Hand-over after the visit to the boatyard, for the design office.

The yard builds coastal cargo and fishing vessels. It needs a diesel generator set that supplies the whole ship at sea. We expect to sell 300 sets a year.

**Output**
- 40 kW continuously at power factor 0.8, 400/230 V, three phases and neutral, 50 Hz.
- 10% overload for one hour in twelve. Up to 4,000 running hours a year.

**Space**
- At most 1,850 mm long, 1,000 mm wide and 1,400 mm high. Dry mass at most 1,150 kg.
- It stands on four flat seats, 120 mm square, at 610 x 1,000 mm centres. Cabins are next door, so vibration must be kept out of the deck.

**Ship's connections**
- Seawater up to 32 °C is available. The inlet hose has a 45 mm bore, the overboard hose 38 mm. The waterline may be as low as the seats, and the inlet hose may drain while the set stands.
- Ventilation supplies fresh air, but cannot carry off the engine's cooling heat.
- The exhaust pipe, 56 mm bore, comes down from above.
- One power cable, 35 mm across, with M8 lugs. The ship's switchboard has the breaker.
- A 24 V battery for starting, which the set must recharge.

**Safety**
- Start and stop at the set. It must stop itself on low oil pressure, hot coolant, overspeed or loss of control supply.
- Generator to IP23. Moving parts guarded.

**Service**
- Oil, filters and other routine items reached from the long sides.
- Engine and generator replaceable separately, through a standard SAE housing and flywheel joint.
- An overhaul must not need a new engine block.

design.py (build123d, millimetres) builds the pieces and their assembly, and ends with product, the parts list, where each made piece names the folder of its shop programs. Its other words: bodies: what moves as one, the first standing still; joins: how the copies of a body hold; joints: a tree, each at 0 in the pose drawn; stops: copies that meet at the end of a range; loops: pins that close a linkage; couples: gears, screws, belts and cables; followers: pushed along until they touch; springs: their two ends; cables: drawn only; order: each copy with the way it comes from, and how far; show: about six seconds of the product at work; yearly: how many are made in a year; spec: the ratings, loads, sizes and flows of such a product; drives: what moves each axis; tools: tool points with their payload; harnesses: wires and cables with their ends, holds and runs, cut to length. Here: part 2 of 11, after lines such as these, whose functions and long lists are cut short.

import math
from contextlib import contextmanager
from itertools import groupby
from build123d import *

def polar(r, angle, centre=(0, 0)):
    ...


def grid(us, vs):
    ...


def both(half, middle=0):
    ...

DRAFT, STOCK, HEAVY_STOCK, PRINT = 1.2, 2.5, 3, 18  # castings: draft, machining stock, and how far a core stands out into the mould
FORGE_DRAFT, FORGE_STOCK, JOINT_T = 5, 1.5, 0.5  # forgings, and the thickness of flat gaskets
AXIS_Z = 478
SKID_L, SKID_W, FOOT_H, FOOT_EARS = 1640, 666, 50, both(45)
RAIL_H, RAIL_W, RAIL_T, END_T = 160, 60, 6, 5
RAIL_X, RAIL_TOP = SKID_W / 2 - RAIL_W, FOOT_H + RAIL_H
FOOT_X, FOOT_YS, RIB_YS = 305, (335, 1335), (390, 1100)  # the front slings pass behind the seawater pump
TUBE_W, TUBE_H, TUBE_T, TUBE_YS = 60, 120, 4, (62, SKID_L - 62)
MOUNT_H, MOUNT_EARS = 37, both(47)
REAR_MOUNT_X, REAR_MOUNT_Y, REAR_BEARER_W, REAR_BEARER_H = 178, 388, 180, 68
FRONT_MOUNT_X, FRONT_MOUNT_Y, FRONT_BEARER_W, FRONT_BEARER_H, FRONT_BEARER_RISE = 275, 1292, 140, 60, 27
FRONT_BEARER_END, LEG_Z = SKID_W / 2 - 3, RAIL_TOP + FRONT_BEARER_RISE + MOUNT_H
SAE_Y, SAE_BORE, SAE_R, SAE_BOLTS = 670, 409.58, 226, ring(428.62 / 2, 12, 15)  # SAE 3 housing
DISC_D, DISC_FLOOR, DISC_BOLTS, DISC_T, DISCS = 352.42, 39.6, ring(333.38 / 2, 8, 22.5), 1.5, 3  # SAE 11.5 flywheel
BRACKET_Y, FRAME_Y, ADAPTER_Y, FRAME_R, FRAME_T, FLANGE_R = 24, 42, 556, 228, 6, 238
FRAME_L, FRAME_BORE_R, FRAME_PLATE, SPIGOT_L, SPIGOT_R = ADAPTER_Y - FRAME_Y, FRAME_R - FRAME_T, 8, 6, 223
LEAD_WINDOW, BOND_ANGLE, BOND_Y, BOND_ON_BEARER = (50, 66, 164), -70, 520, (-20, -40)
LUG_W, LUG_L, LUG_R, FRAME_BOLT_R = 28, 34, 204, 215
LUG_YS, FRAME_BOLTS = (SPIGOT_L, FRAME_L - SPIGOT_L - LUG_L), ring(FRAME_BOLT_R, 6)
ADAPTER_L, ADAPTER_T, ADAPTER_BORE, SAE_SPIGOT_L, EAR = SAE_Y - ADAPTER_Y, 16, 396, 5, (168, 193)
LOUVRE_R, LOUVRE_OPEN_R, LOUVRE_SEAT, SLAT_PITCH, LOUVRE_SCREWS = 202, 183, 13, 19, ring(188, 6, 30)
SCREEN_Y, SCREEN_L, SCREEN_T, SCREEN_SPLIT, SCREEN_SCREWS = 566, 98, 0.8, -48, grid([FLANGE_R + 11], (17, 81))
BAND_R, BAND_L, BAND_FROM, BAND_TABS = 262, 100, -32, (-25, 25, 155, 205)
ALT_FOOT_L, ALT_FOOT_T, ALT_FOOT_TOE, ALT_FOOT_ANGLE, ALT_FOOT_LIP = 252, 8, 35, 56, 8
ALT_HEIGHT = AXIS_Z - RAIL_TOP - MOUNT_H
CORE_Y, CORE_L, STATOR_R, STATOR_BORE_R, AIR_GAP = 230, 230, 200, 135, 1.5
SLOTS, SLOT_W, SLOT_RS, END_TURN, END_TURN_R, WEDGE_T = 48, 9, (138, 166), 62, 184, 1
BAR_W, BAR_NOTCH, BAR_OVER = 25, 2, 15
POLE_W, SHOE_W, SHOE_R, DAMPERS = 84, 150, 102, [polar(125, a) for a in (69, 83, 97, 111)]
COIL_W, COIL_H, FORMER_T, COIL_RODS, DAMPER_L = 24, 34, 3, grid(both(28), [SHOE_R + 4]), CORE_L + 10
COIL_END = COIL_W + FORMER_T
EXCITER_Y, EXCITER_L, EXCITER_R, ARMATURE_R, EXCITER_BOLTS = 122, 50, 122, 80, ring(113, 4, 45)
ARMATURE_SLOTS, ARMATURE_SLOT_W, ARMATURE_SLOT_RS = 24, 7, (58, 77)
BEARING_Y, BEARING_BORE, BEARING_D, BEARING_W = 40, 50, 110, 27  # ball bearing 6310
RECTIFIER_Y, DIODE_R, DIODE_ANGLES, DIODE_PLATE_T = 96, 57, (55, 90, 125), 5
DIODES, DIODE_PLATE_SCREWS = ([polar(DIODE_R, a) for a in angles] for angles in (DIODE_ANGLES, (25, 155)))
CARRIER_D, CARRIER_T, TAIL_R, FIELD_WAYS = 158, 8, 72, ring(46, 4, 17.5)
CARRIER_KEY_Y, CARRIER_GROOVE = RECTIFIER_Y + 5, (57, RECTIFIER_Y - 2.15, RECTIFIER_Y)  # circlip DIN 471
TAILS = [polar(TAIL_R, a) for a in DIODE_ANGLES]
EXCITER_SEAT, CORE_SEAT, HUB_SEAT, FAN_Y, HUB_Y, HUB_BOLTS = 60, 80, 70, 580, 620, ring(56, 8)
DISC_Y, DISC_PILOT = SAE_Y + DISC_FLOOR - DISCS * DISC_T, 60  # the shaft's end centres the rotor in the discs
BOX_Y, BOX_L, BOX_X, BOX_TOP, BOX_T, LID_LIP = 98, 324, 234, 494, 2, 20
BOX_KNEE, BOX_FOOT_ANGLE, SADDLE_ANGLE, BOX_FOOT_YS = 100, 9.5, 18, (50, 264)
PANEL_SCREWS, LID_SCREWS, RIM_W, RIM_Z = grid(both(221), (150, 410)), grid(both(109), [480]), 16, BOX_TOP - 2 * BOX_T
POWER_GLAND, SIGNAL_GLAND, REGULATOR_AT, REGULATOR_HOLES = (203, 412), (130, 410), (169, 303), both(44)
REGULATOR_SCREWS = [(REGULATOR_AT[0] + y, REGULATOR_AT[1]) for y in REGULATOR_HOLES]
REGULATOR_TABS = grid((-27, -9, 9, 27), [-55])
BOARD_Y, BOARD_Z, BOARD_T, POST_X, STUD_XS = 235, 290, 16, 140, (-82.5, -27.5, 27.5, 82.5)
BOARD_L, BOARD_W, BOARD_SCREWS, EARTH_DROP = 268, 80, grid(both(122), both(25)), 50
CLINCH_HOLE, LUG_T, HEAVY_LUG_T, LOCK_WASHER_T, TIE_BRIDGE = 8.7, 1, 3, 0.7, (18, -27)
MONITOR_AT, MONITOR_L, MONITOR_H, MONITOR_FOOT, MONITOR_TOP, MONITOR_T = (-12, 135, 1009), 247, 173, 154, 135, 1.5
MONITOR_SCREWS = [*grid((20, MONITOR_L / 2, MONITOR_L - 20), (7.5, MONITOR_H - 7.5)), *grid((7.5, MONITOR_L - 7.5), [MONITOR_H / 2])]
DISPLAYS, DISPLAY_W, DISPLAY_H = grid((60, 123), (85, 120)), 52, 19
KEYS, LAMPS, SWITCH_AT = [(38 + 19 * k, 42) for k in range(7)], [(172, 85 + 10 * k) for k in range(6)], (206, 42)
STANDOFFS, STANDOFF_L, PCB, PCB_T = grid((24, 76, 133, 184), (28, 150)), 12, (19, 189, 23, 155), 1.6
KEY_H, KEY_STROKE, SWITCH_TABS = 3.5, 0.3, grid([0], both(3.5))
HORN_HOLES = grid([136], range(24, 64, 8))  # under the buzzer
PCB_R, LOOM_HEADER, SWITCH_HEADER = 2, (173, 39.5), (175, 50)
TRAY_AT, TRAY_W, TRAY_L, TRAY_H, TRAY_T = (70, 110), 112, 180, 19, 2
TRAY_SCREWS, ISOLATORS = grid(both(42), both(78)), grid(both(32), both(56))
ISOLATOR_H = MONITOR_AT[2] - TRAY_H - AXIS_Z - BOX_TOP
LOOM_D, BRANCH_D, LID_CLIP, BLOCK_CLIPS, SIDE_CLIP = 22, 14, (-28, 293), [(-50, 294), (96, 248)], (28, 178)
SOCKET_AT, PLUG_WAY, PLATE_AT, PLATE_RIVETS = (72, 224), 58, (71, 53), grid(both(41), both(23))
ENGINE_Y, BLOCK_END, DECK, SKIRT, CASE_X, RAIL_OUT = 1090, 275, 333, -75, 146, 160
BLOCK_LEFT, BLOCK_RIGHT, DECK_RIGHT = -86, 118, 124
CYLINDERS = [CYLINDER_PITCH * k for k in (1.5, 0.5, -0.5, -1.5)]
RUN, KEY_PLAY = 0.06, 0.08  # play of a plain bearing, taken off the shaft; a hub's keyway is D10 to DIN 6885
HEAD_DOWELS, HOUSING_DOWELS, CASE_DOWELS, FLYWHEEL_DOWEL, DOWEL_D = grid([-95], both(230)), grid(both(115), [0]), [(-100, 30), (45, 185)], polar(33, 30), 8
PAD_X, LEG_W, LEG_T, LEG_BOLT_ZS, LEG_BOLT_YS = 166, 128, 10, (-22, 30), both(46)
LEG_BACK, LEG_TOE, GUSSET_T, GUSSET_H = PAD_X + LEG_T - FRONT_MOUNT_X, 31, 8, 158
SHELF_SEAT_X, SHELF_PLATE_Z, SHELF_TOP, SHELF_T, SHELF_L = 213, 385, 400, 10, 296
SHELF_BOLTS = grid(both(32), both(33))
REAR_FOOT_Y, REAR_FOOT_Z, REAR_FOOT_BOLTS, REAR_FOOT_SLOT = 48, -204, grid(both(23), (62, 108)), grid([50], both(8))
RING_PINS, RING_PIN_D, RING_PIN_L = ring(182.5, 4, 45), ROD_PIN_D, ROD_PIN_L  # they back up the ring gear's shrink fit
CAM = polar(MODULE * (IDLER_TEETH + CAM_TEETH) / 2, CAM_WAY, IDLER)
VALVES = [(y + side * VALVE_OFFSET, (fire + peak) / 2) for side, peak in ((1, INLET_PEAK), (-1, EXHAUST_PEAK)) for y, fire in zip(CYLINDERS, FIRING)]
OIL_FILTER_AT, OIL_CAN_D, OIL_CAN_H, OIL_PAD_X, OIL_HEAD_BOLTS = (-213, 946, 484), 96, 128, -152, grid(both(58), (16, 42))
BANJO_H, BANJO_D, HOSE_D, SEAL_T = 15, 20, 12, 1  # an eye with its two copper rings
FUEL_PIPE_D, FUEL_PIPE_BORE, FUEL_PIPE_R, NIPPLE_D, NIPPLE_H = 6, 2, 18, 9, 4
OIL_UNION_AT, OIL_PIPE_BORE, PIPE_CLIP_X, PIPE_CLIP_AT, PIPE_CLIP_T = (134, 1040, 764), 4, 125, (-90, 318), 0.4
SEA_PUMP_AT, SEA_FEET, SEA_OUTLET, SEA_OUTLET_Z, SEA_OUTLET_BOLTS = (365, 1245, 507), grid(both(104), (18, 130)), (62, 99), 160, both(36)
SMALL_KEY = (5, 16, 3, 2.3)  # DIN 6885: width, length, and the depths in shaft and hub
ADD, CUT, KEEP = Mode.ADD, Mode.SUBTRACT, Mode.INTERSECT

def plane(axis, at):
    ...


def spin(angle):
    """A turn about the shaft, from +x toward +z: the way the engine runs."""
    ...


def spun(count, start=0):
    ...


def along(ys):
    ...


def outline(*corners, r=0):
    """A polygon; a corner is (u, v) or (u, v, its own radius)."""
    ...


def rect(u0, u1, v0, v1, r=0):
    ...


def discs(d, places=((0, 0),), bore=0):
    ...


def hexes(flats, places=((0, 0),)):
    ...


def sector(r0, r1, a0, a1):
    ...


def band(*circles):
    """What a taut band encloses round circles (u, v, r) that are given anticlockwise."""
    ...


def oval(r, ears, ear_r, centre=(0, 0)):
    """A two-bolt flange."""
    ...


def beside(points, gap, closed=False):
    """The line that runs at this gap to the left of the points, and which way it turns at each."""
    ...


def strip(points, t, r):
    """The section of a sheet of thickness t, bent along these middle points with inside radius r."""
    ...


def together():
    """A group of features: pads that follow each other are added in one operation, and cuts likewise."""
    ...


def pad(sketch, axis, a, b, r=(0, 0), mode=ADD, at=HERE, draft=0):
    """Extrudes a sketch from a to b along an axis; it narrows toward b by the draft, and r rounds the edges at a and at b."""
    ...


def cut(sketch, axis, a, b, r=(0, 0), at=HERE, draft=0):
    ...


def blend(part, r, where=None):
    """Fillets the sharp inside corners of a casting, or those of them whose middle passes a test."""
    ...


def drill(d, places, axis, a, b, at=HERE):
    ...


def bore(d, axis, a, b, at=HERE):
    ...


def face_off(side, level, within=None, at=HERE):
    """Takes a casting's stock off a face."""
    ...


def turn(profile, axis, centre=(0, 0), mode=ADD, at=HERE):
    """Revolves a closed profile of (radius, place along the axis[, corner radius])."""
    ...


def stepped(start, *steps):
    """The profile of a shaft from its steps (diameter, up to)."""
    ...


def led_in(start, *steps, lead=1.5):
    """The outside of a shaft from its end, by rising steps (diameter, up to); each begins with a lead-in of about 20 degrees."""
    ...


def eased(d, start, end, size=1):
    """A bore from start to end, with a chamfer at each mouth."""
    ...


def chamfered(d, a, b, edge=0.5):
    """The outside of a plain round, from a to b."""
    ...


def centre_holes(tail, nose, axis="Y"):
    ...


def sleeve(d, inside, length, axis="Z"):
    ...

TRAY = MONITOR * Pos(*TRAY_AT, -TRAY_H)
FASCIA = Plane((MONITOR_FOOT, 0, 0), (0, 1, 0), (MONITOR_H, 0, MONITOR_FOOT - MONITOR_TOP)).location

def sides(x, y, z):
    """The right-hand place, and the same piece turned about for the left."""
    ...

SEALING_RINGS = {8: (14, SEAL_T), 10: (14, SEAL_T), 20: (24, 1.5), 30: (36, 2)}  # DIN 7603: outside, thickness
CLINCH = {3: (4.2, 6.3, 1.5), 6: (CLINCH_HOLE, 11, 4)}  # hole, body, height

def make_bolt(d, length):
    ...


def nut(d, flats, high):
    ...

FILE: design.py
def dowel(d, length):
    with BuildPart() as part:
        turn([(0, 0), *chamfered(d, 0, length, d / 10), (0, length)], "Z")
    return part.part


def make_dowel():
    return dowel(DOWEL_D, 16)


def make_ring_pin():
    return dowel(RING_PIN_D, RING_PIN_L)


def cup(d, deep):
    """A core plug, sunk below z = 0."""
    with BuildPart() as part:
        turn([(0, -deep), (d / 2 + 0.02, -deep, 2), (d / 2 + 0.02, 0), (d / 2 - 1, 0), (d / 2 - 1, 1 - deep, 1), (0, 1 - deep)], "Z")
    return part.part


def make_sealing_ring(d):
    outside, thick = SEALING_RINGS[d]
    return sleeve(outside, d + 0.2, thick)


def o_ring(inside, cord):
    with BuildPart() as part:
        Torus((inside + cord) / 2, cord / 2)
    return part.part


def ring_outside(inside, cord):
    return inside + 2 * cord


def make_banjo_bolt(d, length):
    with BuildPart() as part:
        pad(hexes(14), "Z", 0, 6)
        pad(discs(d), "Z", -length, 0)
        bore(5, "Z", -length, -4)
        drill(3, [(0, -BANJO_H / 2)], "X", -d, d)
    return part.part


def key(width, high, length):
    """A parallel key along y, lying on z = 0."""
    with BuildPart() as part:
        pad(keyseat(width, 0, length), "Z", 0, high, r=(width / 20, width / 20))
    return part.part


def keyseat(width, y0, y1):
    return band((0, y0 + width / 2, width / 2), (0, y1 - width / 2, width / 2))


def small_keyseat(d, start):
    """In a shaft along y."""
    wide, long, deep, _ = SMALL_KEY
    cut(keyseat(wide, start, start + long), "Z", d / 2 - deep, d)


def keyed_bore(d, start, end):
    """Through a hub along y, for the same key."""
    wide, _, _, high = SMALL_KEY
    cut(discs(d) + rect(*both((wide + KEY_PLAY) / 2), 0, d / 2 + high), "Y", start, end)


def hose_clip(d):
    with BuildPart() as part:
        pad(discs(d + 1.6), "Z", -6, 6)
        pad(rect(d / 2, d / 2 + 8, -4.5, 4.5, 3), "Y", -7, 7)
        pad(hexes(6, [(d / 2 + 4.5, 0)]), "Y", 7, 12)
        bore(d, "Z", -6, 6)
    return part.part


# ======== Skid and supports ========


def make_right_rail():
    with BuildPart() as part:
        pad(rect(0, RAIL_W, 0, RAIL_H), "Y", 0, SKID_L - 2 * END_T)
        cut(rect(RAIL_T, RAIL_W, RAIL_T, RAIL_H - RAIL_T), "Y", 0, SKID_L)
        drill(13.5, [(FOOT_X - RAIL_X, y - END_T) for y in FOOT_YS], "Z", 0, RAIL_T)
    return part.part


def make_left_rail():
    with BuildPart() as part:
        mirror(make_right_rail(), Plane.YZ)
    return part.part


def make_rail_end_plate():
    with BuildPart() as part:
        pad(rect(0, RAIL_W, 0, RAIL_H, 2), "Y", *both(END_T / 2))
    return part.part


def make_lifting_rib():
    wide, high, clip = RAIL_W - RAIL_T, RAIL_H - 2 * RAIL_T, 5
    with BuildPart() as part:
        pad(outline((clip, 0), (wide, 0), (wide, high), (clip, high), (0, high - clip), (0, clip)), "Y", -4, 4)
        drill(34, [(wide / 2 + 1, high / 2)], "Y", -4, 4)
    return part.part


def make_cross_tube():
    with BuildPart() as part:
        pad(rect(*both(TUBE_W / 2), *both(TUBE_H / 2), 2 * TUBE_T), "X", *both(RAIL_X))
        cut(rect(*both(TUBE_W / 2 - TUBE_T), *both(TUBE_H / 2 - TUBE_T), TUBE_T), "X", *both(RAIL_X))
        bore(6, "Z", -TUBE_H / 2, 0)  # vent for welding
    return part.part


def bearer(wide, high, half_length, mount_x):
    pad(rect(*both(wide / 2), -high, 0), "X", *both(half_length))
    cut(rect(*both(wide / 2 - RAIL_T), -high, -RAIL_T), "X", *both(half_length))
    drill(9, grid(both(mount_x), MOUNT_EARS), "Z", -RAIL_T, 0)


def make_alternator_bearer():
    with BuildPart() as part:
        bearer(REAR_BEARER_W, REAR_BEARER_H, RAIL_X, REAR_MOUNT_X)
        drill(6, [BOND_ON_BEARER], "Z", -RAIL_T, 0)  # earth strap
    return part.part


def make_engine_bearer():
    with BuildPart() as part:
        bearer(FRONT_BEARER_W, FRONT_BEARER_H, FRONT_BEARER_END, FRONT_MOUNT_X)
        cut(rect(RAIL_X, SKID_W / 2, -FRONT_BEARER_H, -FRONT_BEARER_RISE), "Y", *both(FRONT_BEARER_W), at=sides(0, 0, 0))
    return part.part


def make_bearer_cap():
    with BuildPart() as part:
        pad(rect(*both(FRONT_BEARER_W / 2 - RAIL_T), 0, FRONT_BEARER_RISE - RAIL_T), "X", -END_T, 0)
    return part.part


def make_skid_foot():
    with BuildPart() as part:
        pad(oval(40, grid([0], FOOT_EARS), 13), "Z", 0, 5)
        turn([(0, 5), (34, 5), (34, 14), (32, FOOT_H - 5, 12), (18, FOOT_H - 3), (18, FOOT_H), (0, FOOT_H)], "Z")
        pad(discs(12), "Z", FOOT_H, FOOT_H + 37)
        drill(11, grid([0], FOOT_EARS), "Z", 0, 5)  # bolts to the ship's seat
    return part.part


def make_bell_mount():
    with BuildPart() as part:
        pad(oval(42, grid([0], MOUNT_EARS), 13), "Z", 0, 3)
        turn([(0, 3), (38, 3), (38, 11), (36, 12), (35, 32, 12), (18, 34), (18, MOUNT_H), (0, MOUNT_H)], "Z")
        bore(12, "Z", 10, MOUNT_H)
        drill(9, grid([0], MOUNT_EARS), "Z", 0, 3)
    return part.part


def make_engine_leg():
    middle, rise = LEG_BACK - LEG_T / 2, AXIS_Z - LEG_Z
    with BuildPart() as part:
        pad(strip([(LEG_TOE, LEG_T / 2), (middle, LEG_T / 2), (middle, rise + LEG_BOLT_ZS[1] + 18)], LEG_T, 12), "Y", *both(LEG_W / 2))
        drill(13.5, grid(LEG_BOLT_YS, [rise + z for z in LEG_BOLT_ZS]), "X", LEG_BACK - LEG_T, LEG_BACK)
        bore(13.5, "Z", 0, LEG_T)
    return part.part


def gusset(*corners):
    with BuildPart() as part:
        pad(outline((LEG_BACK, GUSSET_H), (LEG_BACK, LEG_T + 13), (LEG_BACK + 13, LEG_T), (LEG_TOE, LEG_T), *corners), "Y", *both(GUSSET_T / 2))
    return part.part


def make_left_gusset():
    return gusset((LEG_TOE, LEG_T + 6), (LEG_BACK + 6, GUSSET_H))


def make_right_gusset():
    edge = SHELF_SEAT_X - FRONT_MOUNT_X
    return gusset((LEG_TOE, 44), (edge, 44, 16), (edge, GUSSET_H))


def make_shelf_seat():
    with BuildPart() as part:
        pad(rect(*both(LEG_W / 2), *both(48), 3), "X", 0, GUSSET_T)
        drill(11, SHELF_BOLTS, "X", 0, GUSSET_T)
    return part.part


def make_pump_shelf():
    start = SHELF_SEAT_X + 2 * GUSSET_T
    with BuildPart() as part:
        pad(outline((0, -LEG_W / 2), (SHELF_L, -LEG_W / 2, 12), (SHELF_L, 118, 12), (20, 118, 12), (0, LEG_W / 2)), "Z", -SHELF_T, 0)
        for x, y in SEA_FEET:  # slots, to tighten the belt
            x, y = x + SEA_PUMP_AT[0] - start, y + SEA_PUMP_AT[1] - FRONT_MOUNT_Y
            cut(band((x - 10, y, 5.5), (x + 14, y, 5.5)), "Z", -SHELF_T, 0)
    return part.part


def make_shelf_rib():
    with BuildPart() as part:
        pad(outline((0, 0), (0, -36), (SHELF_L - 60, -6), (SHELF_L - 60, 0)), "Y", *both(GUSSET_T / 2))
    return part.part


def rough_rear_foot():
    with BuildPart() as part:
        pad(rect(-41, 41, -3.5, 122, 3), "X", -2, 75, draft=DRAFT)
        cut(outline((10, 130), (10, 52, 8), (80, 14), (80, 130)), "Y", -50, 50)
        cut(rect(-33.5, 33.5, 12, 140, 5), "X", 75, 10, r=(0, 3), draft=DRAFT)
    return part.part


def make_rear_foot():
    with BuildPart() as part:
        add(rough_rear_foot())
        face_off("-X", 0)
        face_off("-Z", 0)
        drill(11, REAR_FOOT_BOLTS, "X", 0, 10)
        cut(band(*((*end, 7.5) for end in REAR_FOOT_SLOT)), "Z", 0, 14)
    return part.part


# ======== Alternator ========


def lead_window(more, mode):
    """The way for the leads through the top of the frame; its sides point at the shaft."""
    half, start, end = LEAD_WINDOW
    loft([plane("Z", z) * rect(*both(half * z / FRAME_R + more), start - more, end + more, 20 + more)[0] for z in (LUG_R, FLANGE_R)], ruled=True, mode=mode)


def rough_frame_shell():
    with BuildPart() as part:
        pad(discs(2 * FRAME_R, bore=2 * (FRAME_R - FRAME_PLATE)), "Y", 0, FRAME_L, at=[spin(-90)])
        cut(sector(LUG_R, FLANGE_R, *both(math.degrees(math.asin(LUG_W / 2 / FRAME_BORE_R)))), "Y", 0, LUG_L, at=[end * s for end in along(LUG_YS) for s in spun(6)])
        lead_window(0, CUT)
    return part.part


def make_frame_shell():
    with BuildPart() as part:
        add(rough_frame_shell())
        bore(2 * FRAME_BORE_R, "Y", 0, FRAME_L, at=[spin(-90)])  # the stator's seat
        bore(2 * SPIGOT_R, "Y", 0, SPIGOT_L, at=[end * spin(-90) for end in along((0, FRAME_L - SPIGOT_L))])
        drill(6, [(BOX_Y + y - FRAME_Y, 0) for y in BOX_FOOT_YS], "X", LUG_R, FLANGE_R, at=[spin(BOX_FOOT_ANGLE), spin(180 - BOX_FOOT_ANGLE)])
        drill(6, [(BOND_Y - FRAME_Y, 0)], "X", LUG_R, FLANGE_R, at=[spin(BOND_ANGLE)])  # earth strap
    return part.part


def make_edge_trim():
    with BuildPart() as part:
        pad(sector(FRAME_BORE_R, FRAME_R, 60, 120), "Y", 0, FRAME_L)
        lead_window(0, KEEP)
        pad(sector(FRAME_BORE_R - 1.5, FRAME_BORE_R, 60, 120) + sector(FRAME_R, FRAME_R + 1.5, 60, 120), "Y", 0, FRAME_L)
        lead_window(7, KEEP)
        lead_window(-2, CUT)
    return part.part


def make_frame_lug():
    with BuildPart() as part:
        pad(rect(0, LUG_L, *both(LUG_W / 2)), "X", LUG_R - FRAME_BOLT_R, FLANGE_R - 2 - FRAME_BOLT_R)
        chamfer(part.faces().sort_by(Axis.X)[-1].edges(), 3)
        bore(10, "Y", 0, LUG_L)
    return part.part


BAR_OUTSIDE = led_in(-BAR_OVER, (2 * FRAME_BORE_R + 0.06, CORE_L + BAR_OVER), lead=4.5)


def make_landing_bar():
    with BuildPart() as part:
        pad(rect(-BAR_NOTCH, BAR_W - BAR_NOTCH, *both(BAR_W / 2)), "Y", -BAR_OVER, CORE_L + BAR_OVER)
        turn([(0, -BAR_OVER), *BAR_OUTSIDE, (0, CORE_L + BAR_OVER)], "Y", mode=KEEP, at=[Pos(-STATOR_R, 0, 0) * spin(90)])
    return part.part


def make_alternator_foot():
    middle = ALT_FOOT_T / 2
    knee = (ALT_HEIGHT - middle) / math.tan(math.radians(ALT_FOOT_ANGLE)) - REAR_MOUNT_X
    lip = [polar((FRAME_R + middle) / math.cos(math.radians(a)), a - ALT_FOOT_ANGLE - ALT_FOOT_LIP, (-REAR_MOUNT_X, ALT_HEIGHT)) for a in (ALT_FOOT_LIP, -2)]  # it lies against the frame
    with BuildPart() as part:
        pad(strip([(ALT_FOOT_TOE, middle), (knee, middle), *lip], ALT_FOOT_T, 12), "Y", *both(ALT_FOOT_L / 2))
        drill(14, grid([0], (-95, 0, 95)), "Z", 0, ALT_FOOT_T)
    return part.part


def make_rating_plate():
    with BuildPart() as part:
        pad(sector(FRAME_R, FRAME_R + 0.5, 10, 50), "Y", 0, 104)
    return part.part


def make_stator_core():
    with BuildPart() as part:
        pad(discs(2 * STATOR_R, bore=2 * STATOR_BORE_R), "Y", 0, CORE_L)
        cut(slot(STATOR_BORE_R - 1, *SLOT_RS, SLOT_W), "Y", 0, CORE_L, at=spun(SLOTS))
        cut(rect(STATOR_R - BAR_NOTCH, STATOR_R + 1, *both(BAR_W / 2)), "Y", 0, CORE_L, at=spun(6, 30))
    return part.part


def slot(mouth, neck, floor, wide):
    """A half-closed slot along +x."""
    half = [(mouth, 1.5), (neck, 1.5), (neck, wide / 2), (floor, wide / 2)]
    return outline(*half, *((u, -v) for u, v in half[::-1]))


def make_stator_winding():  # the slot liners lie within its outline
    low, high = SLOT_RS[0] + WEDGE_T, SLOT_RS[1]
    with BuildPart() as part:
        for face, out in ((0, -1), (CORE_L, 1)):
            near, far = face + 8 * out, face + END_TURN * out
            turn([(low + 0.5, near), (END_TURN_R, near, 12), (END_TURN_R, far, 18), (low + 2, far, 18)], "Y", at=[spin(180 / SLOTS)])
        pad(rect(low, high, *both(SLOT_W / 2)), "Y", -8, CORE_L + 8, at=spun(SLOTS))
    return part.part


def wedge(wide, length):
    with BuildPart() as part:
        pad(rect(0, WEDGE_T, *both(wide / 2 - 0.05)), "Y", -2, length + 2)
    return part.part


def make_slot_wedge():
    return wedge(SLOT_W, CORE_L)


def make_armature_wedge():
    return wedge(ARMATURE_SLOT_W, EXCITER_L)


BRACKET_T, POST_TOP = FRAME_Y - BRACKET_Y, EXCITER_Y - BRACKET_Y
SEAT_MOUTH = BEARING_Y + BEARING_W - BRACKET_Y
BEARING_SEAT = [(BEARING_D / 2 + 0.7, SEAT_MOUTH), (BEARING_D / 2, SEAT_MOUTH - 2), (BEARING_D / 2, SEAT_MOUTH - BEARING_W - 4), (0, SEAT_MOUTH - BEARING_W - 4)]
CREEP_GROOVE = [(BEARING_D / 2 + r, SEAT_MOUTH - BEARING_W / 2 + y) for r, y in ((-1, -1.8), (2.4, -1.8), (2.4, 1.8), (-1, 1.8))]


def spigot_cut(radius, face, end):
    """What is turned away round a spigot that has 0.1 of play and a lead-in, and off its end."""
    out, radius = math.copysign(1, end - face), radius - 0.05
    return [(radius, face), (radius, end - out), (radius - 0.6, end), (190, end), (190, end + 5 * out), (FLANGE_R + 5, end + 5 * out), (FLANGE_R + 5, face)]


def rough_end_bracket():
    window = outline((14, 14), (200, 14), (200, 200), (14, 200))
    with BuildPart() as part:
        with together():
            pad(band((0, 0, FLANGE_R), (*EAR, 34)), "Y", BRACKET_T, 0, r=(0, 2), draft=DRAFT)
            pad(discs(2 * FLANGE_R, bore=2 * LUG_R), "Y", BRACKET_T, BRACKET_T + SPIGOT_L + STOCK, draft=DRAFT)
            cut(discs(34, [EAR]), "Y", 0, BRACKET_T, draft=DRAFT)
            # air windows between four spokes, the bearing's hub and the exciter's posts
            cut(discs(356), "Y", 0, 3, r=(0, 2), draft=DRAFT)
        opening = (window[0] & discs(350, bore=150)[0]).face()
        cut([opening.fillet_2d(10, opening.vertices())], "Y", 3, BRACKET_T, at=spun(4, 45), draft=DRAFT)
        pad(discs(136), "Y", BRACKET_T, SEAT_MOUTH + STOCK, draft=DRAFT)
        pad(discs(21, EXCITER_BOLTS), "Y", BRACKET_T, POST_TOP + STOCK, draft=DRAFT)
        blend(part, 3, lambda p: math.hypot(p.X, p.Z) < SPIGOT_R)
        cut(discs(BEARING_D - 2 * STOCK), "Y", SEAT_MOUTH + STOCK, BRACKET_T, r=(0, 3), draft=2)
    return part.part


def make_end_bracket():
    with BuildPart() as part:
        add(rough_end_bracket())
        with together():
            face_off("+Y", POST_TOP)
            face_off("+Y", SEAT_MOUTH, discs(160))
            for profile in (spigot_cut(SPIGOT_R, BRACKET_T, BRACKET_T + SPIGOT_L), [*BEARING_SEAT, (0, SEAT_MOUTH)], CREEP_GROOVE):
                turn(profile, "Y", mode=CUT)
            drill(6, EXCITER_BOLTS, "Y", POST_TOP - 16, POST_TOP)
            drill(11, FRAME_BOLTS, "Y", 0, BRACKET_T + SPIGOT_L)
            drill(6, LOUVRE_SCREWS, "Y", 0, BRACKET_T)
            drill(8, [polar(FRAME_BOLT_R, a) for a in (51, 129, 231, 309)], "Y", 0, BRACKET_T + SPIGOT_L)  # jacking holes
    return part.part


def rough_louvre_cover():
    face = 8
    with BuildPart() as part:
        pad(outline((face, -8.5), (BRACKET_Y - 2, 3.2), (BRACKET_Y - 2, 8.5), (face, -3.2)), "X", *both(LOUVRE_R), at=[Pos(0, 0, SLAT_PITCH * k) for k in range(-9, 10)])
        pad([f for x in (-92, 0, 92) for f in rect(*both(2, x), *both(LOUVRE_R))], "Y", face - 1, BRACKET_Y - 1)
        pad(discs(2 * LOUVRE_OPEN_R + 2, bore=104), "Y", 0, BRACKET_Y, mode=KEEP)
        turn([(LOUVRE_OPEN_R, face - 2), (LOUVRE_R - 2, face - 2, 8), (LOUVRE_R, BRACKET_Y), (LOUVRE_R - 4.5, BRACKET_Y), (LOUVRE_R - 6, face + 3, 4), (LOUVRE_OPEN_R + 4.5, face + 3, 3),
              (LOUVRE_OPEN_R + 4, BRACKET_Y), (LOUVRE_OPEN_R, BRACKET_Y)], "Y")
        turn([(0, 0), (54, 0, 4), (56, BRACKET_Y), (51, BRACKET_Y), (50, 4.5, 3), (0, 4.5)], "Y")
        pad(discs(23, LOUVRE_SCREWS), "Y", face + 1, LOUVRE_SEAT + 2)
        pad(discs(13, LOUVRE_SCREWS), "Y", LOUVRE_SEAT, BRACKET_Y)
    return part.part


def make_louvre_cover():
    with BuildPart() as part:
        add(rough_louvre_cover())
        turn(stepped(0, (17, LOUVRE_SEAT), (6.6, BRACKET_Y)), "Y", LOUVRE_SCREWS[0], CUT, spun(6))
    return part.part


EAR_T = SCREEN_Y - ADAPTER_Y
ADAPTER_CUTS = (spigot_cut(SPIGOT_R, 0, -SPIGOT_L), spigot_cut(SAE_BORE / 2, ADAPTER_L, ADAPTER_L + SAE_SPIGOT_L))  # the frame's spigot and the SAE 3 adaptor's


def rough_adapter():
    ear, inner = (-EAR[0], EAR[1]), ADAPTER_L - ADAPTER_T
    with BuildPart() as part:
        with together():
            pad(band((0, 0, FLANGE_R - 1), (*ear, 34)), "Y", EAR_T, 0, draft=DRAFT)
            pad(discs(2 * FLANGE_R), "Y", EAR_T, -SPIGOT_L - STOCK, draft=DRAFT)
            pad(discs(2 * FLANGE_R), "Y", EAR_T, ADAPTER_T)
            cut(discs(ADAPTER_BORE + 1), "Y", -SPIGOT_L - STOCK, ADAPTER_T, draft=DRAFT)
            cut(discs(34, [ear]), "Y", 0, EAR_T, draft=DRAFT)
            pad(discs(2 * FLANGE_R, bore=ADAPTER_BORE), "Y", inner, ADAPTER_L + SAE_SPIGOT_L + STOCK, draft=DRAFT)
            pad(rect(203, FLANGE_R - 4, -13, 13, 4), "Y", ADAPTER_T, inner, at=spun(6, 30))
        blend(part, 3, lambda p: ADAPTER_T - 1 < p.Y < inner + 1)
    return part.part


def make_adapter():
    with BuildPart() as part:
        add(rough_adapter())
        for profile in ADAPTER_CUTS:
            turn(profile, "Y", mode=CUT)
        drill(11, FRAME_BOLTS, "Y", -SPIGOT_L, ADAPTER_T)
        drill(11, SAE_BOLTS, "Y", ADAPTER_L - ADAPTER_T, ADAPTER_L)
    return part.part


def make_air_screen():
    outer, gap, bend = FLANGE_R + SCREEN_T, 3, 1.2
    split = math.degrees(math.asin((gap + SCREEN_T + bend) / (outer + bend)))
    knee = polar(outer + bend, split)
    ears = [Pos(0, SCREEN_L / 2, 0) * Rot(a, 0, 0) for a in (0, 180)]
    with BuildPart() as part:
        pad(sector(FLANGE_R, outer, split, 360 - split), "Y", 0, SCREEN_L)
        pad([Pos(*knee) * sector(bend, bend + SCREEN_T, 180 + split, 270)[0], *rect(knee[0], FLANGE_R + 20, gap, gap + SCREEN_T)], "Y", *both(SCREEN_L / 2), at=ears)
        drill(5.5, SCREEN_SCREWS, "Z", *both(gap + SCREEN_T))
        cut([f for k in range(8) for f in rect(*both(4, 10.5 + 11 * k), -38, 38)], "X", FLANGE_R - 10, outer + 1, at=spun(18)[1:])
    return part.part


def make_drip_band():
    with BuildPart() as part:
        pad(sector(BAND_R - SCREEN_T, BAND_R, BAND_FROM, 180 - BAND_FROM), "Y", 0, BAND_L)
    return part.part


def make_band_stay():
    with BuildPart() as part:
        pad(sector(FLANGE_R + SCREEN_T, BAND_R - SCREEN_T, -2, 2), "Y", 0, 2, at=[Pos(-FLANGE_R, 0, 0)])
    return part.part


SHAFT_TAIL = led_in(BEARING_Y - 1, (BEARING_BORE + 0.02, BEARING_Y + BEARING_W), (EXCITER_SEAT + 0.06, EXCITER_Y + EXCITER_L), (CORE_SEAT - 4, CORE_Y - 5), (CORE_SEAT + 0.08, CORE_Y + CORE_L))
SHAFT_NOSE = led_in(SAE_Y + DISC_FLOOR + 5, (DISC_PILOT - 0.04, DISC_Y - 2), (HUB_SEAT + 0.06, FAN_Y), (CORE_SEAT + 10, CORE_Y + CORE_L))
HUB_KEY_W, HUB_KEY_YS, HUB_KEY_Z, HUB_KEYWAY = 20, (FAN_Y + 5, FAN_Y + 115), HUB_SEAT / 2 - 7.5, HUB_SEAT / 2 + 4.9  # DIN 6885


def make_rotor_shaft():
    with BuildPart() as part:
        turn([(0, SHAFT_TAIL[0][1]), *SHAFT_TAIL, *SHAFT_NOSE[::-1], (0, SHAFT_NOSE[0][1])], "Y")
        cut(keyseat(HUB_KEY_W, *HUB_KEY_YS), "Z", HUB_KEY_Z, HUB_SEAT)
        small_keyseat(EXCITER_SEAT, CARRIER_KEY_Y)
        cut(discs(EXCITER_SEAT + 1, bore=CARRIER_GROOVE[0]), "Y", *CARRIER_GROOVE[1:])
        centre_holes(SHAFT_TAIL[0][1], SHAFT_NOSE[0][1])
    return part.part


def make_hub_key():
    return key(HUB_KEY_W, 12, HUB_KEY_YS[1] - HUB_KEY_YS[0])


def make_rotor_core():
    radius = STATOR_BORE_R - AIR_GAP
    with BuildPart() as part:
        pad(rect(-54, 54, -54, 54), "Y", 0, CORE_L)
        pad(rect(*both(POLE_W / 2), 50, SHOE_R) + rect(*both(SHOE_W / 2), SHOE_R, radius + 1), "Y", 0, CORE_L, at=spun(4))
        pad(discs(2 * radius, bore=CORE_SEAT), "Y", 0, CORE_L, mode=KEEP, at=[spin(45)])
        cut(discs(6.1, DAMPERS) + discs(8.1, COIL_RODS), "Y", 0, CORE_L, at=spun(4))
    return part.part


def make_field_coil():
    with BuildPart() as part:
        pad(rect(*both(POLE_W / 2 + COIL_W), -COIL_END, CORE_L + COIL_END, COIL_END), "Z", -COIL_H, 0)
        cut(rect(*both(POLE_W / 2), -FORMER_T, CORE_L + FORMER_T, FORMER_T), "Z", -COIL_H, 0)
    return part.part


def make_coil_former():
    with BuildPart() as part:
        pad(rect(*both(POLE_W / 2 - FORMER_T), -COIL_H - 6, 0, 2), "Y", 0, FORMER_T)
    return part.part


def make_coil_rod():  # carries the end turns against their own whirl
    return sleeve(8, 0, CORE_L + 2 * COIL_END, "Y")


def make_coil_brace():  # wedged between two coils, under the tips of both pole shoes
    flank, tip = POLE_W / 2 + COIL_W, SHOE_W / 2
    with BuildPart() as part:
        pad(outline((flank, tip), (tip, flank), (SHOE_R, flank), (SHOE_R, tip), (tip, SHOE_R), (flank, SHOE_R), r=1), "Y", -5, 5)
        drill(12, [(tip + 4.5, tip + 4.5)], "Y", -5, 5)
    return part.part


def make_damper_bar():
    return sleeve(6, 0, DAMPER_L, "Y")


def make_damper_link():
    with BuildPart() as part:
        pad(sector(116, 132, 63, 117), "Y", 0, 3)
        drill(6.1, DAMPERS, "Y", 0, 3)
    return part.part


def hub_bore(length):
    turn([(0, 0), *eased(HUB_SEAT, 0, length), (0, length)], "Y", mode=CUT)
    cut(rect(*both(HUB_KEY_W / 2), 0, HUB_KEYWAY), "Y", 0, length)


FAN_R, FAN_L, HUB_L = 192, HUB_Y - FAN_Y, DISC_Y - HUB_Y
HUB_OUTSIDE = [(47, 0), (48, 1), (48, HUB_L - 24, 1), (71, HUB_L - 24), (72, HUB_L - 23), (72, HUB_L - 1), (71, HUB_L)]


def rough_fan():
    plate = FAN_L - 6
    with BuildPart() as part:
        pad(rect(90, FAN_R - 4, -3, 3, 2), "Y", plate, -14, at=spun(12, 15), draft=DRAFT)
        turn([(0, plate), (95, plate), (135, -14), (0, -14)], "Y", mode=CUT)
        turn([(HUB_SEAT / 2 - 2, -2), (50, -2), (52, plate, 6), (FAN_R - 0.2, plate), (FAN_R, FAN_L), (53, FAN_L), (52, FAN_L + 2), (HUB_SEAT / 2 - 3, FAN_L + 2), (HUB_SEAT / 2 - 3.5, FAN_L)], "Y")
        blend(part, 2.5, lambda p: p.Y < FAN_L - 1)
    return part.part


def make_fan():
    with BuildPart() as part:
        add(rough_fan())
        face_off("+Y", FAN_L)
        face_off("-Y", 0, discs(120))
        hub_bore(FAN_L)
    return part.part


def make_coupling_hub():
    with BuildPart() as part:
        turn([(0, 0), *HUB_OUTSIDE, (0, HUB_L)], "Y")
        hub_bore(HUB_L)
        drill(12, HUB_BOLTS, "Y", HUB_L - 24, HUB_L)
    return part.part


def make_coupling_disc():  # SAE 11.5 disc
    with BuildPart() as part:
        pad(discs(DISC_D - 0.08, bore=DISC_PILOT), "Y", 0, DISC_T)
        drill(11, DISC_BOLTS, "Y", 0, DISC_T)
        drill(12.5, HUB_BOLTS, "Y", 0, DISC_T)
    return part.part


def make_disc_clamp():
    with BuildPart() as part:
        pad(discs(144, bore=DISC_PILOT + 1), "Y", 0, 6)
        drill(13, HUB_BOLTS, "Y", 0, 6)
    return part.part


def make_bearing_inner_ring():
    return sleeve(69.2, BEARING_BORE, BEARING_W)


def make_bearing_outer_ring():
    return sleeve(BEARING_D, 69.8, BEARING_W)


def make_exciter_stator():
    with BuildPart() as part:
        pad(discs(2 * EXCITER_R, bore=208), "Y", 0, EXCITER_L)
        pad(rect(-12, 12, 85, 106) + rect(-23, 23, 74, 85), "Y", 0, EXCITER_L, at=spun(8, 22.5))
        bore(2 * ARMATURE_R + 2, "Y", 0, EXCITER_L)
        drill(6.6, EXCITER_BOLTS, "Y", 0, EXCITER_L)
    return part.part


def make_exciter_coil():
    with BuildPart() as part:
        pad(rect(-23, 23, -11, EXCITER_L + 11, 11), "Z", 0, 15)
        cut(rect(-12, 12, 0, EXCITER_L), "Z", 0, 15)
    return part.part


def make_exciter_rotor():
    with BuildPart() as part:
        pad(discs(2 * ARMATURE_R, bore=EXCITER_SEAT), "Y", 0, EXCITER_L)
        cut(slot(ARMATURE_R + 1, *ARMATURE_SLOT_RS[::-1], ARMATURE_SLOT_W), "Y", 0, EXCITER_L, at=spun(ARMATURE_SLOTS))
        drill(7, FIELD_WAYS, "Y", 0, EXCITER_L)
    return part.part


def make_exciter_winding():
    low, high = ARMATURE_SLOT_RS[0], ARMATURE_SLOT_RS[1] - WEDGE_T
    with BuildPart() as part:
        for face, out in ((0, -1), (EXCITER_L, 1)):
            turn([(low - 6, face + 3 * out), (high - 0.2, face + 3 * out), (high - 0.2, face + 17 * out, 3), (low - 6, face + 17 * out, 7)], "Y", at=[spin(180 / ARMATURE_SLOTS)])
        pad(rect(low, high, *both(ARMATURE_SLOT_W / 2)), "Y", -3, EXCITER_L + 3, at=spun(ARMATURE_SLOTS))
    return part.part


CARRIER_L, CARRIER_KEYWAY = EXCITER_Y - RECTIFIER_Y, (EXCITER_SEAT / 2 - 4, EXCITER_SEAT / 2 + SMALL_KEY[3])
CARRIER_OUTSIDE = [(39.5, CARRIER_L), (40, CARRIER_L - 0.5), (40, CARRIER_T, 1), (CARRIER_D / 2, CARRIER_T), (CARRIER_D / 2, 0)]


def make_rectifier_carrier():
    with BuildPart() as part:
        turn([*CARRIER_OUTSIDE, *eased(EXCITER_SEAT, 0, CARRIER_L)], "Y")
        cut(band(*((0, z, SMALL_KEY[0] / 2) for z in CARRIER_KEYWAY)), "Y", 0, CARRIER_L)
        cut(discs(4, DIODE_PLATE_SCREWS) + discs(10, DIODES) + discs(6, TAILS + FIELD_WAYS[:2]), "Y", 0, CARRIER_T, at=spun(2))
    return part.part


def make_carrier_circlip():
    with BuildPart() as part:
        pad(sector(CARRIER_GROOVE[0] / 2, CARRIER_GROOVE[0] / 2 + 5.8, 97, 443), "Y", -2, 0)
        drill(2.5, [polar(CARRIER_GROOVE[0] / 2 + 3.4, a) for a in both(12, 90)], "Y", -2, 0)
    return part.part


def make_diode_plate():
    with BuildPart() as part:
        pad(sector(40, 68, 8, 172), "Y", -DIODE_PLATE_T, 0)
        cut(discs(4.5, DIODE_PLATE_SCREWS) + discs(6, DIODES), "Y", -DIODE_PLATE_T, 0)
    return part.part


def make_diode():
    with BuildPart() as part:
        pad(hexes(17), "Z", 0, 4)
        turn(stepped(-10, (6, 0), (13, 10), (4, 18)), "Z")
    return part.part


def make_varistor():
    with BuildPart() as part:
        pad(discs(20), "Y", -7, -1)
        pad(rect(-3, 3, -16, 16), "Y", -1, 0)
    return part.part


# ======== Terminal box ========


def box_side(side):
    """A side panel: folded in at both ends and at the top, and bent in at the bottom to lie on the frame."""
    middle, top = BOX_X - BOX_T / 2, RIM_Z - BOX_T / 2
    foot = polar(FRAME_R + BOX_T / 2, BOX_FOOT_ANGLE)
    section = [(middle, BOX_KNEE + 10), (middle, BOX_KNEE), polar(18, BOX_FOOT_ANGLE + 90, foot), polar(-14, BOX_FOOT_ANGLE + 90, foot)]
    plan = [(middle - 24, 1.5 * BOX_T), (middle, 1.5 * BOX_T), (middle, BOX_L - 1.5 * BOX_T), (middle - 24, BOX_L - 1.5 * BOX_T)]
    pad(strip([(side * x, y) for x, y in plan], BOX_T, BOX_T), "Z", BOX_KNEE + 10, RIM_Z - 2.5 * BOX_T)
    pad(strip([(side * middle, top - 10), (side * middle, top), (side * (BOX_X - RIM_W), top)], BOX_T, BOX_T), "Y", 3.5 * BOX_T, BOX_L - 3.5 * BOX_T)
    pad(strip([(side * x, z) for x, z in section], BOX_T, BOX_T), "Y", 3 * BOX_T, BOX_L - 3 * BOX_T)
    drill(CLINCH_HOLE, PANEL_SCREWS, "Y", 0, BOX_L)
    drill(6.6, grid(BOX_FOOT_YS, [0]), "X", FRAME_R - 1, FRAME_R + 5, at=[spin(90 - side * (90 - BOX_FOOT_ANGLE))])


def make_gland_panel():
    with BuildPart() as part:
        box_side(-1)
        drill(50.3, [POWER_GLAND], "X", -BOX_X, 0)  # gland hole M50
        drill(20.3, [SIGNAL_GLAND], "X", -BOX_X, 0)  # gland hole M20
    return part.part


def make_regulator_panel():
    with BuildPart() as part:
        box_side(1)
        drill(6.6, REGULATOR_SCREWS, "X", 0, BOX_X)
    return part.part

def box_end():
    pad(rect(*both(BOX_X - 1), polar(FRAME_R + BOX_T, SADDLE_ANGLE)[1], RIM_Z - 2.5 * BOX_T), "Y", 0, BOX_T)
    pad(strip([(BOX_T / 2, RIM_Z - 10), (BOX_T / 2, RIM_Z - BOX_T / 2), (RIM_W, RIM_Z - BOX_T / 2)], BOX_T, BOX_T), "X", *both(BOX_X - RIM_W - 0.5))
    bore(2 * (FRAME_R + BOX_T), "Y", 0, BOX_T)
    drill(6.6, PANEL_SCREWS, "Y", 0, BOX_T)
    drill(CLINCH_HOLE, LID_SCREWS, "Y", 0, BOX_T)


def make_rear_panel():
    with BuildPart() as part:
        box_end()
        drill(6, grid((85, 166), [398]), "Y", 0, BOX_T)
    return part.part


def make_front_panel():
    with BuildPart() as part:
        box_end()
    return part.part


def make_panel_saddle():
    with BuildPart() as part:
        pad(sector(FRAME_R, FRAME_R + BOX_T, SADDLE_ANGLE, 180 - SADDLE_ANGLE), "Y", -12, BOX_T)
    return part.part


def make_box_lid():
    middle, out = -BOX_T / 2, BOX_T / 2
    with BuildPart() as part:
        pad(strip([(-BOX_X - out, -LID_LIP), (-BOX_X - out, middle), (BOX_X + out, middle), (BOX_X + out, -LID_LIP)], BOX_T, BOX_T), "Y", BOX_T, BOX_L - BOX_T)
        pad(strip([(-out, -LID_LIP), (-out, middle), (BOX_L + out, middle), (BOX_L + out, -LID_LIP)], BOX_T, BOX_T), "X", *both(BOX_X - BOX_T))
        drill(6.6, [(x, z - BOX_TOP) for x, z in LID_SCREWS], "Y", -BOX_T, BOX_L + BOX_T)
        drill(5.5, [(TRAY.position.X + x, TRAY.position.Y - BOX_Y + y) for x, y in ISOLATORS], "Z", -BOX_T, 0)
        drill(6.6, [LID_CLIP], "Z", -BOX_T, 0)
    return part.part


def make_lid_gasket():  # 3 thick, squeezed to 2
    with BuildPart() as part:
        pad(rect(*both(BOX_X - 5), 5, BOX_L - 5, 8), "Z", -3, 0)
        cut(rect(*both(BOX_X - RIM_W + 1), RIM_W - 1, BOX_L - RIM_W + 1, 3), "Z", -3, 0)
    return part.part


def gland(thread, flats, length, cable):
    with BuildPart() as part:
        turn([(0, -12), (thread / 2, -12), (thread / 2, 0.3 * length), (flats / 2 - 0.5, 0.3 * length), (flats / 2 - 0.5, length, 0.15 * flats), (0, length)], "Z")
        pad(hexes(flats), "Z", 0, 0.16 * length)
        pad(hexes(flats), "Z", 0.34 * length, 0.68 * length)
        pad(discs(1.1 * flats, bore=cable), "Z", -12, length, mode=KEEP)
    return part.part


def make_power_gland():
    return gland(50, 60, 52, 38)


def make_signal_gland():
    return gland(20, 24, 38, 13)


def blanking_plug(cable):
    with BuildPart() as part:
        turn([(0, 6), (cable / 2 - 1.2, 6), (cable / 2 - 1.2, -1.5), (cable / 2 + 2, -1.5), (cable / 2 + 2, 0), (cable / 2 + 0.02, 0), (cable / 2 + 0.02, 7.5, 1), (0, 7.5)], "Z")
    return part.part


def make_power_blank():
    return blanking_plug(38)


def make_signal_blank():
    return blanking_plug(13)


def make_power_gland_nut():
    return nut(50, 60, 8)


def make_signal_gland_nut():
    return nut(20, 26, 5)


def make_terminal_post():
    drop = BOARD_Z - math.sqrt(FRAME_R**2 - (POST_X - 2) ** 2)
    with BuildPart() as part:
        pad(strip([(0, -drop), (0, -2), (-32, -2)], 4, 4), "Y", *both(BOARD_W / 2))
        drill(9, [(x - POST_X, y) for x, y in BOARD_SCREWS], "Z", -4, 0)
        cut(discs(8.5, [(0, -EARTH_DROP)]) + discs(5.5, grid([TIE_BRIDGE[0]], both(6, TIE_BRIDGE[1]))), "X", -2, 2)
    return part.part


def make_terminal_board():
    with BuildPart() as part:
        pad(rect(*both(BOARD_L / 2), *both(BOARD_W / 2), 6), "Z", 0, BOARD_T)
        drill(8.2, grid(STUD_XS, [0]), "Z", 0, BOARD_T)
        drill(9, BOARD_SCREWS, "Z", 0, BOARD_T)
    return part.part


def make_terminal_stud():
    return make_bolt(8, 50)


def make_voltage_regulator():
    with BuildPart() as part:
        pad(rect(-55, 55, -68, 68, 5), "X", -14, 0)
        pad([f for k in range(5) for f in rect(*both(1, -36 + 8 * k), 20, 60)], "X", -38, -14)
        pad(discs(22, [(25, 40), (25, 10)]), "X", -36, -14)
        pad(rect(-36, -10, -30, -20, 1), "X", -26, -14)  # its fuse
        pad(rect(-40, 40, -62, -48), "X", -18, -14)
        pad([f for y, z in REGULATOR_TABS for f in rect(*both(3.15, y), *both(0.4, z))], "X", -26, -18)
        drill(6, grid(REGULATOR_HOLES, [0]), "X", -12, 0)
    return part.part


# ======== Engine monitor ========


def display_windows():
    return [f for u, v in DISPLAYS for f in rect(*both(DISPLAY_W / 2, u), *both(DISPLAY_H / 2, v), 1)]


def monitor_section():
    return [(0, 0), (MONITOR_FOOT, 0), (MONITOR_TOP, MONITOR_H), (0, MONITOR_H)]


def make_monitor_case():
    middle = [p[:2] for p in beside(monitor_section(), MONITOR_T / 2, True)]
    with BuildPart() as part:
        pad(strip([(MONITOR_T / 2, 14), *middle, (MONITOR_T / 2, MONITOR_H - 14)], MONITOR_T, MONITOR_T), "Y", MONITOR_T, MONITOR_L - MONITOR_T)
        drill(CLINCH[3][0], MONITOR_SCREWS, "X", 0, MONITOR_T)
        cut(display_windows() + discs(4, LAMPS) + discs(14.4, KEYS) + discs(20.2, [SWITCH_AT]) + discs(4.2, STANDOFFS), "Z", -3, 1, at=[FASCIA])
        drill(3.4, [(TRAY_AT[0] + x, TRAY_AT[1] + y) for x, y in TRAY_SCREWS], "Z", 0, MONITOR_T)
        drill(20.3, [SOCKET_AT], "Z", 0, MONITOR_T)
        drill(4, HORN_HOLES, "Z", 0, MONITOR_T)
    return part.part


def make_rear_cheek():
    with BuildPart() as part:
        pad(outline(*monitor_section(), r=2 * MONITOR_T), "Y", 0, MONITOR_T)
        cut(rect(0, 4, 16, MONITOR_H - 16), "Y", 0, MONITOR_T)
        pad(strip([(5, MONITOR_T / 2), (MONITOR_T / 2, MONITOR_T / 2), (MONITOR_T / 2, 14)], MONITOR_T, MONITOR_T), "Z", 17.5, MONITOR_H - 17.5)
        drill(2.1, PLATE_RIVETS, "Y", 0, MONITOR_T, at=[Pos(PLATE_AT[0], 0, PLATE_AT[1])])
        drill(CLINCH[3][0], MONITOR_SCREWS, "X", 0, MONITOR_T)
    return part.part


def make_front_cheek():
    with BuildPart() as part:
        mirror(make_rear_cheek(), Plane.XZ)
    return part.part


def make_monitor_back():
    with BuildPart() as part:
        pad(rect(1, MONITOR_L - 1, 1, MONITOR_H - 1, 2), "X", -MONITOR_T, 0)
        drill(3.4, MONITOR_SCREWS, "X", -MONITOR_T, 0)
    return part.part


def make_fascia():
    with BuildPart() as part:
        pad(rect(13, MONITOR_L - 13, 16, 162, 5), "Z", 0, 1)
        cut(display_windows() + discs(4, LAMPS) + discs(14.4, KEYS) + discs(20.2, [SWITCH_AT]), "Z", 0, 1)
    return part.part


def make_display_window():
    with BuildPart() as part:
        pad(rect(*both(DISPLAY_W / 2 - 0.05), *both(DISPLAY_H / 2 - 0.05), 1), "Z", -1, 1)
    return part.part


def make_key_switch():
    with BuildPart() as part:
        pad(rect(-6, 6, -6, 6, 0.5), "Z", 0, KEY_H)
        bore(7, "Z", 1.5, KEY_H)
    return part.part


def make_key_button():
    foot, top = 1.5 + KEY_STROKE, STANDOFF_L + 2
    with BuildPart() as part:
        turn([(0, foot), (3.47, foot), (3.47, 7), (7, 7), (7, top, 1), (0, top)], "Z")
    return part.part


def make_lamp_lens():
    with BuildPart() as part:
        turn([(0, -10), (2, -10), (2, 1), (2.6, 1), (2.6, 2.5, 1), (0, 2.5)], "Z")
    return part.part


def make_power_switch():
    with BuildPart() as part:
        turn(stepped(-20, (20.2, 1), (23, 2.5)), "Z")
        pad(outline((-8, 2), (8, 2), (8, 3), (0, 4), (-8, 7)), "X", -5.5, 5.5)
        pad([f for u, v in SWITCH_TABS for f in rect(*both(2.4, u), *both(0.4, v))], "Z", -27, -20)
    return part.part


def make_monitor_board():
    with BuildPart() as part:
        pad(rect(*PCB, PCB_R), "Z", 0, PCB_T)
        drill(3.2, STANDOFFS, "Z", 0, PCB_T)
    return part.part


def make_standoff():
    return sleeve(4.2, 3, STANDOFF_L)


def make_monitor_plate():
    with BuildPart() as part:
        pad(rect(-45, 45, -27, 27, 3), "Y", -0.5, 0)
        drill(2.1, PLATE_RIVETS, "Y", -0.5, 0)
    return part.part


def make_plate_rivet():
    with BuildPart() as part:
        turn([(0, -3.2), (1.75, -3.2, 1.1), (1.75, -2), (1, -2), (1, 0), (1.75, 0), (1.75, 1.2, 1.1), (0, 1.2)], "Z")
    return part.part


TRAY_SIDE = [(TRAY_L / 2 - TRAY_T / 2 - lip, z) for lip, z in ((0, TRAY_T / 2), (0, TRAY_H - TRAY_T / 2), (18, TRAY_H - TRAY_T / 2))]
TRAY_SECTION = [(-y, z) for y, z in TRAY_SIDE[::-1]] + TRAY_SIDE


def make_monitor_tray():
    with BuildPart() as part:
        pad(strip(TRAY_SECTION, TRAY_T, TRAY_T), "X", *both(TRAY_W / 2))
        drill(CLINCH[3][0], TRAY_SCREWS, "Z", TRAY_H - TRAY_T, TRAY_H)
        drill(5.5, ISOLATORS, "Z", 0, TRAY_T)
    return part.part


def make_isolator():
    with BuildPart() as part:
        turn([(0, -9), (2.5, -9), (2.5, 0), (6, 0), (6, 9), (13, 14), (13, ISOLATOR_H), (2.5, ISOLATOR_H), (2.5, ISOLATOR_H + 9), (0, ISOLATOR_H + 9)], "Z")
        pad(rect(-20, 20, -20, 20, 5), "Z", ISOLATOR_H - 3, ISOLATOR_H)
    return part.part


def make_loom_socket():
    with BuildPart() as part:
        pad(discs(26), "Z", -32, -2, r=(8, 0))
        turn(stepped(-2, (27, 0), (20, 12)), "Z")
        turn(stepped(0, (23, 15), (18, 23)), "Y", (0, -18))
    return part.part


def make_loom_plug():
    with BuildPart() as part:
        pad(discs(23, [(0, -18)]), "Y", 15, 34)
        drill(18, [(0, -18)], "Y", 15, 23)
    return part.part


def clip_eye(d, wall=1.2):
    return (d / 2 + 8.5, d / 2 + wall + 0.3)


def p_clip(d, wall=1.2, tab=2):
    with BuildPart() as part:
        pad(discs(d + 2 * wall, [clip_eye(d, wall)]) + rect(-7, clip_eye(d)[0], 0, tab), "Y", -6, 6)
        drill(d, [clip_eye(d, wall)], "Y", -6, 6)
        bore(6.4, "Z", 0, tab)
    return part.part


def make_loom_clip():
    return p_clip(LOOM_D)


def make_branch_clip():
    return p_clip(BRANCH_D)


def make_pipe_clip():
    return p_clip(FUEL_PIPE_D, PIPE_CLIP_T, 2 * PIPE_CLIP_T)


# ======== Crankcase and running gear ========


def tang(seat, side=1):
    """Where a bearing shell's lug lies on the split face."""
    return [(side * (seat / 2 - 1), 0)]


BLOCK_SECTION = [(-CASE_X, SKIRT), (CASE_X, SKIRT), (CASE_X, 168, 20), (BLOCK_RIGHT, 203, 20), (BLOCK_RIGHT, DECK), (BLOCK_LEFT, DECK), (BLOCK_LEFT, 135, 20), (-CASE_X, 62, 20)]
BORES, PUSHRODS = grid([0], CYLINDERS), [(CAM[0], y) for y, _ in VALVES]
COOLER_FACE, FILTER_PAD = BLOCK_LEFT - 8 + JOINT_T, (OIL_FILTER_AT[1] - ENGINE_Y, OIL_FILTER_AT[2] - AXIS_Z)
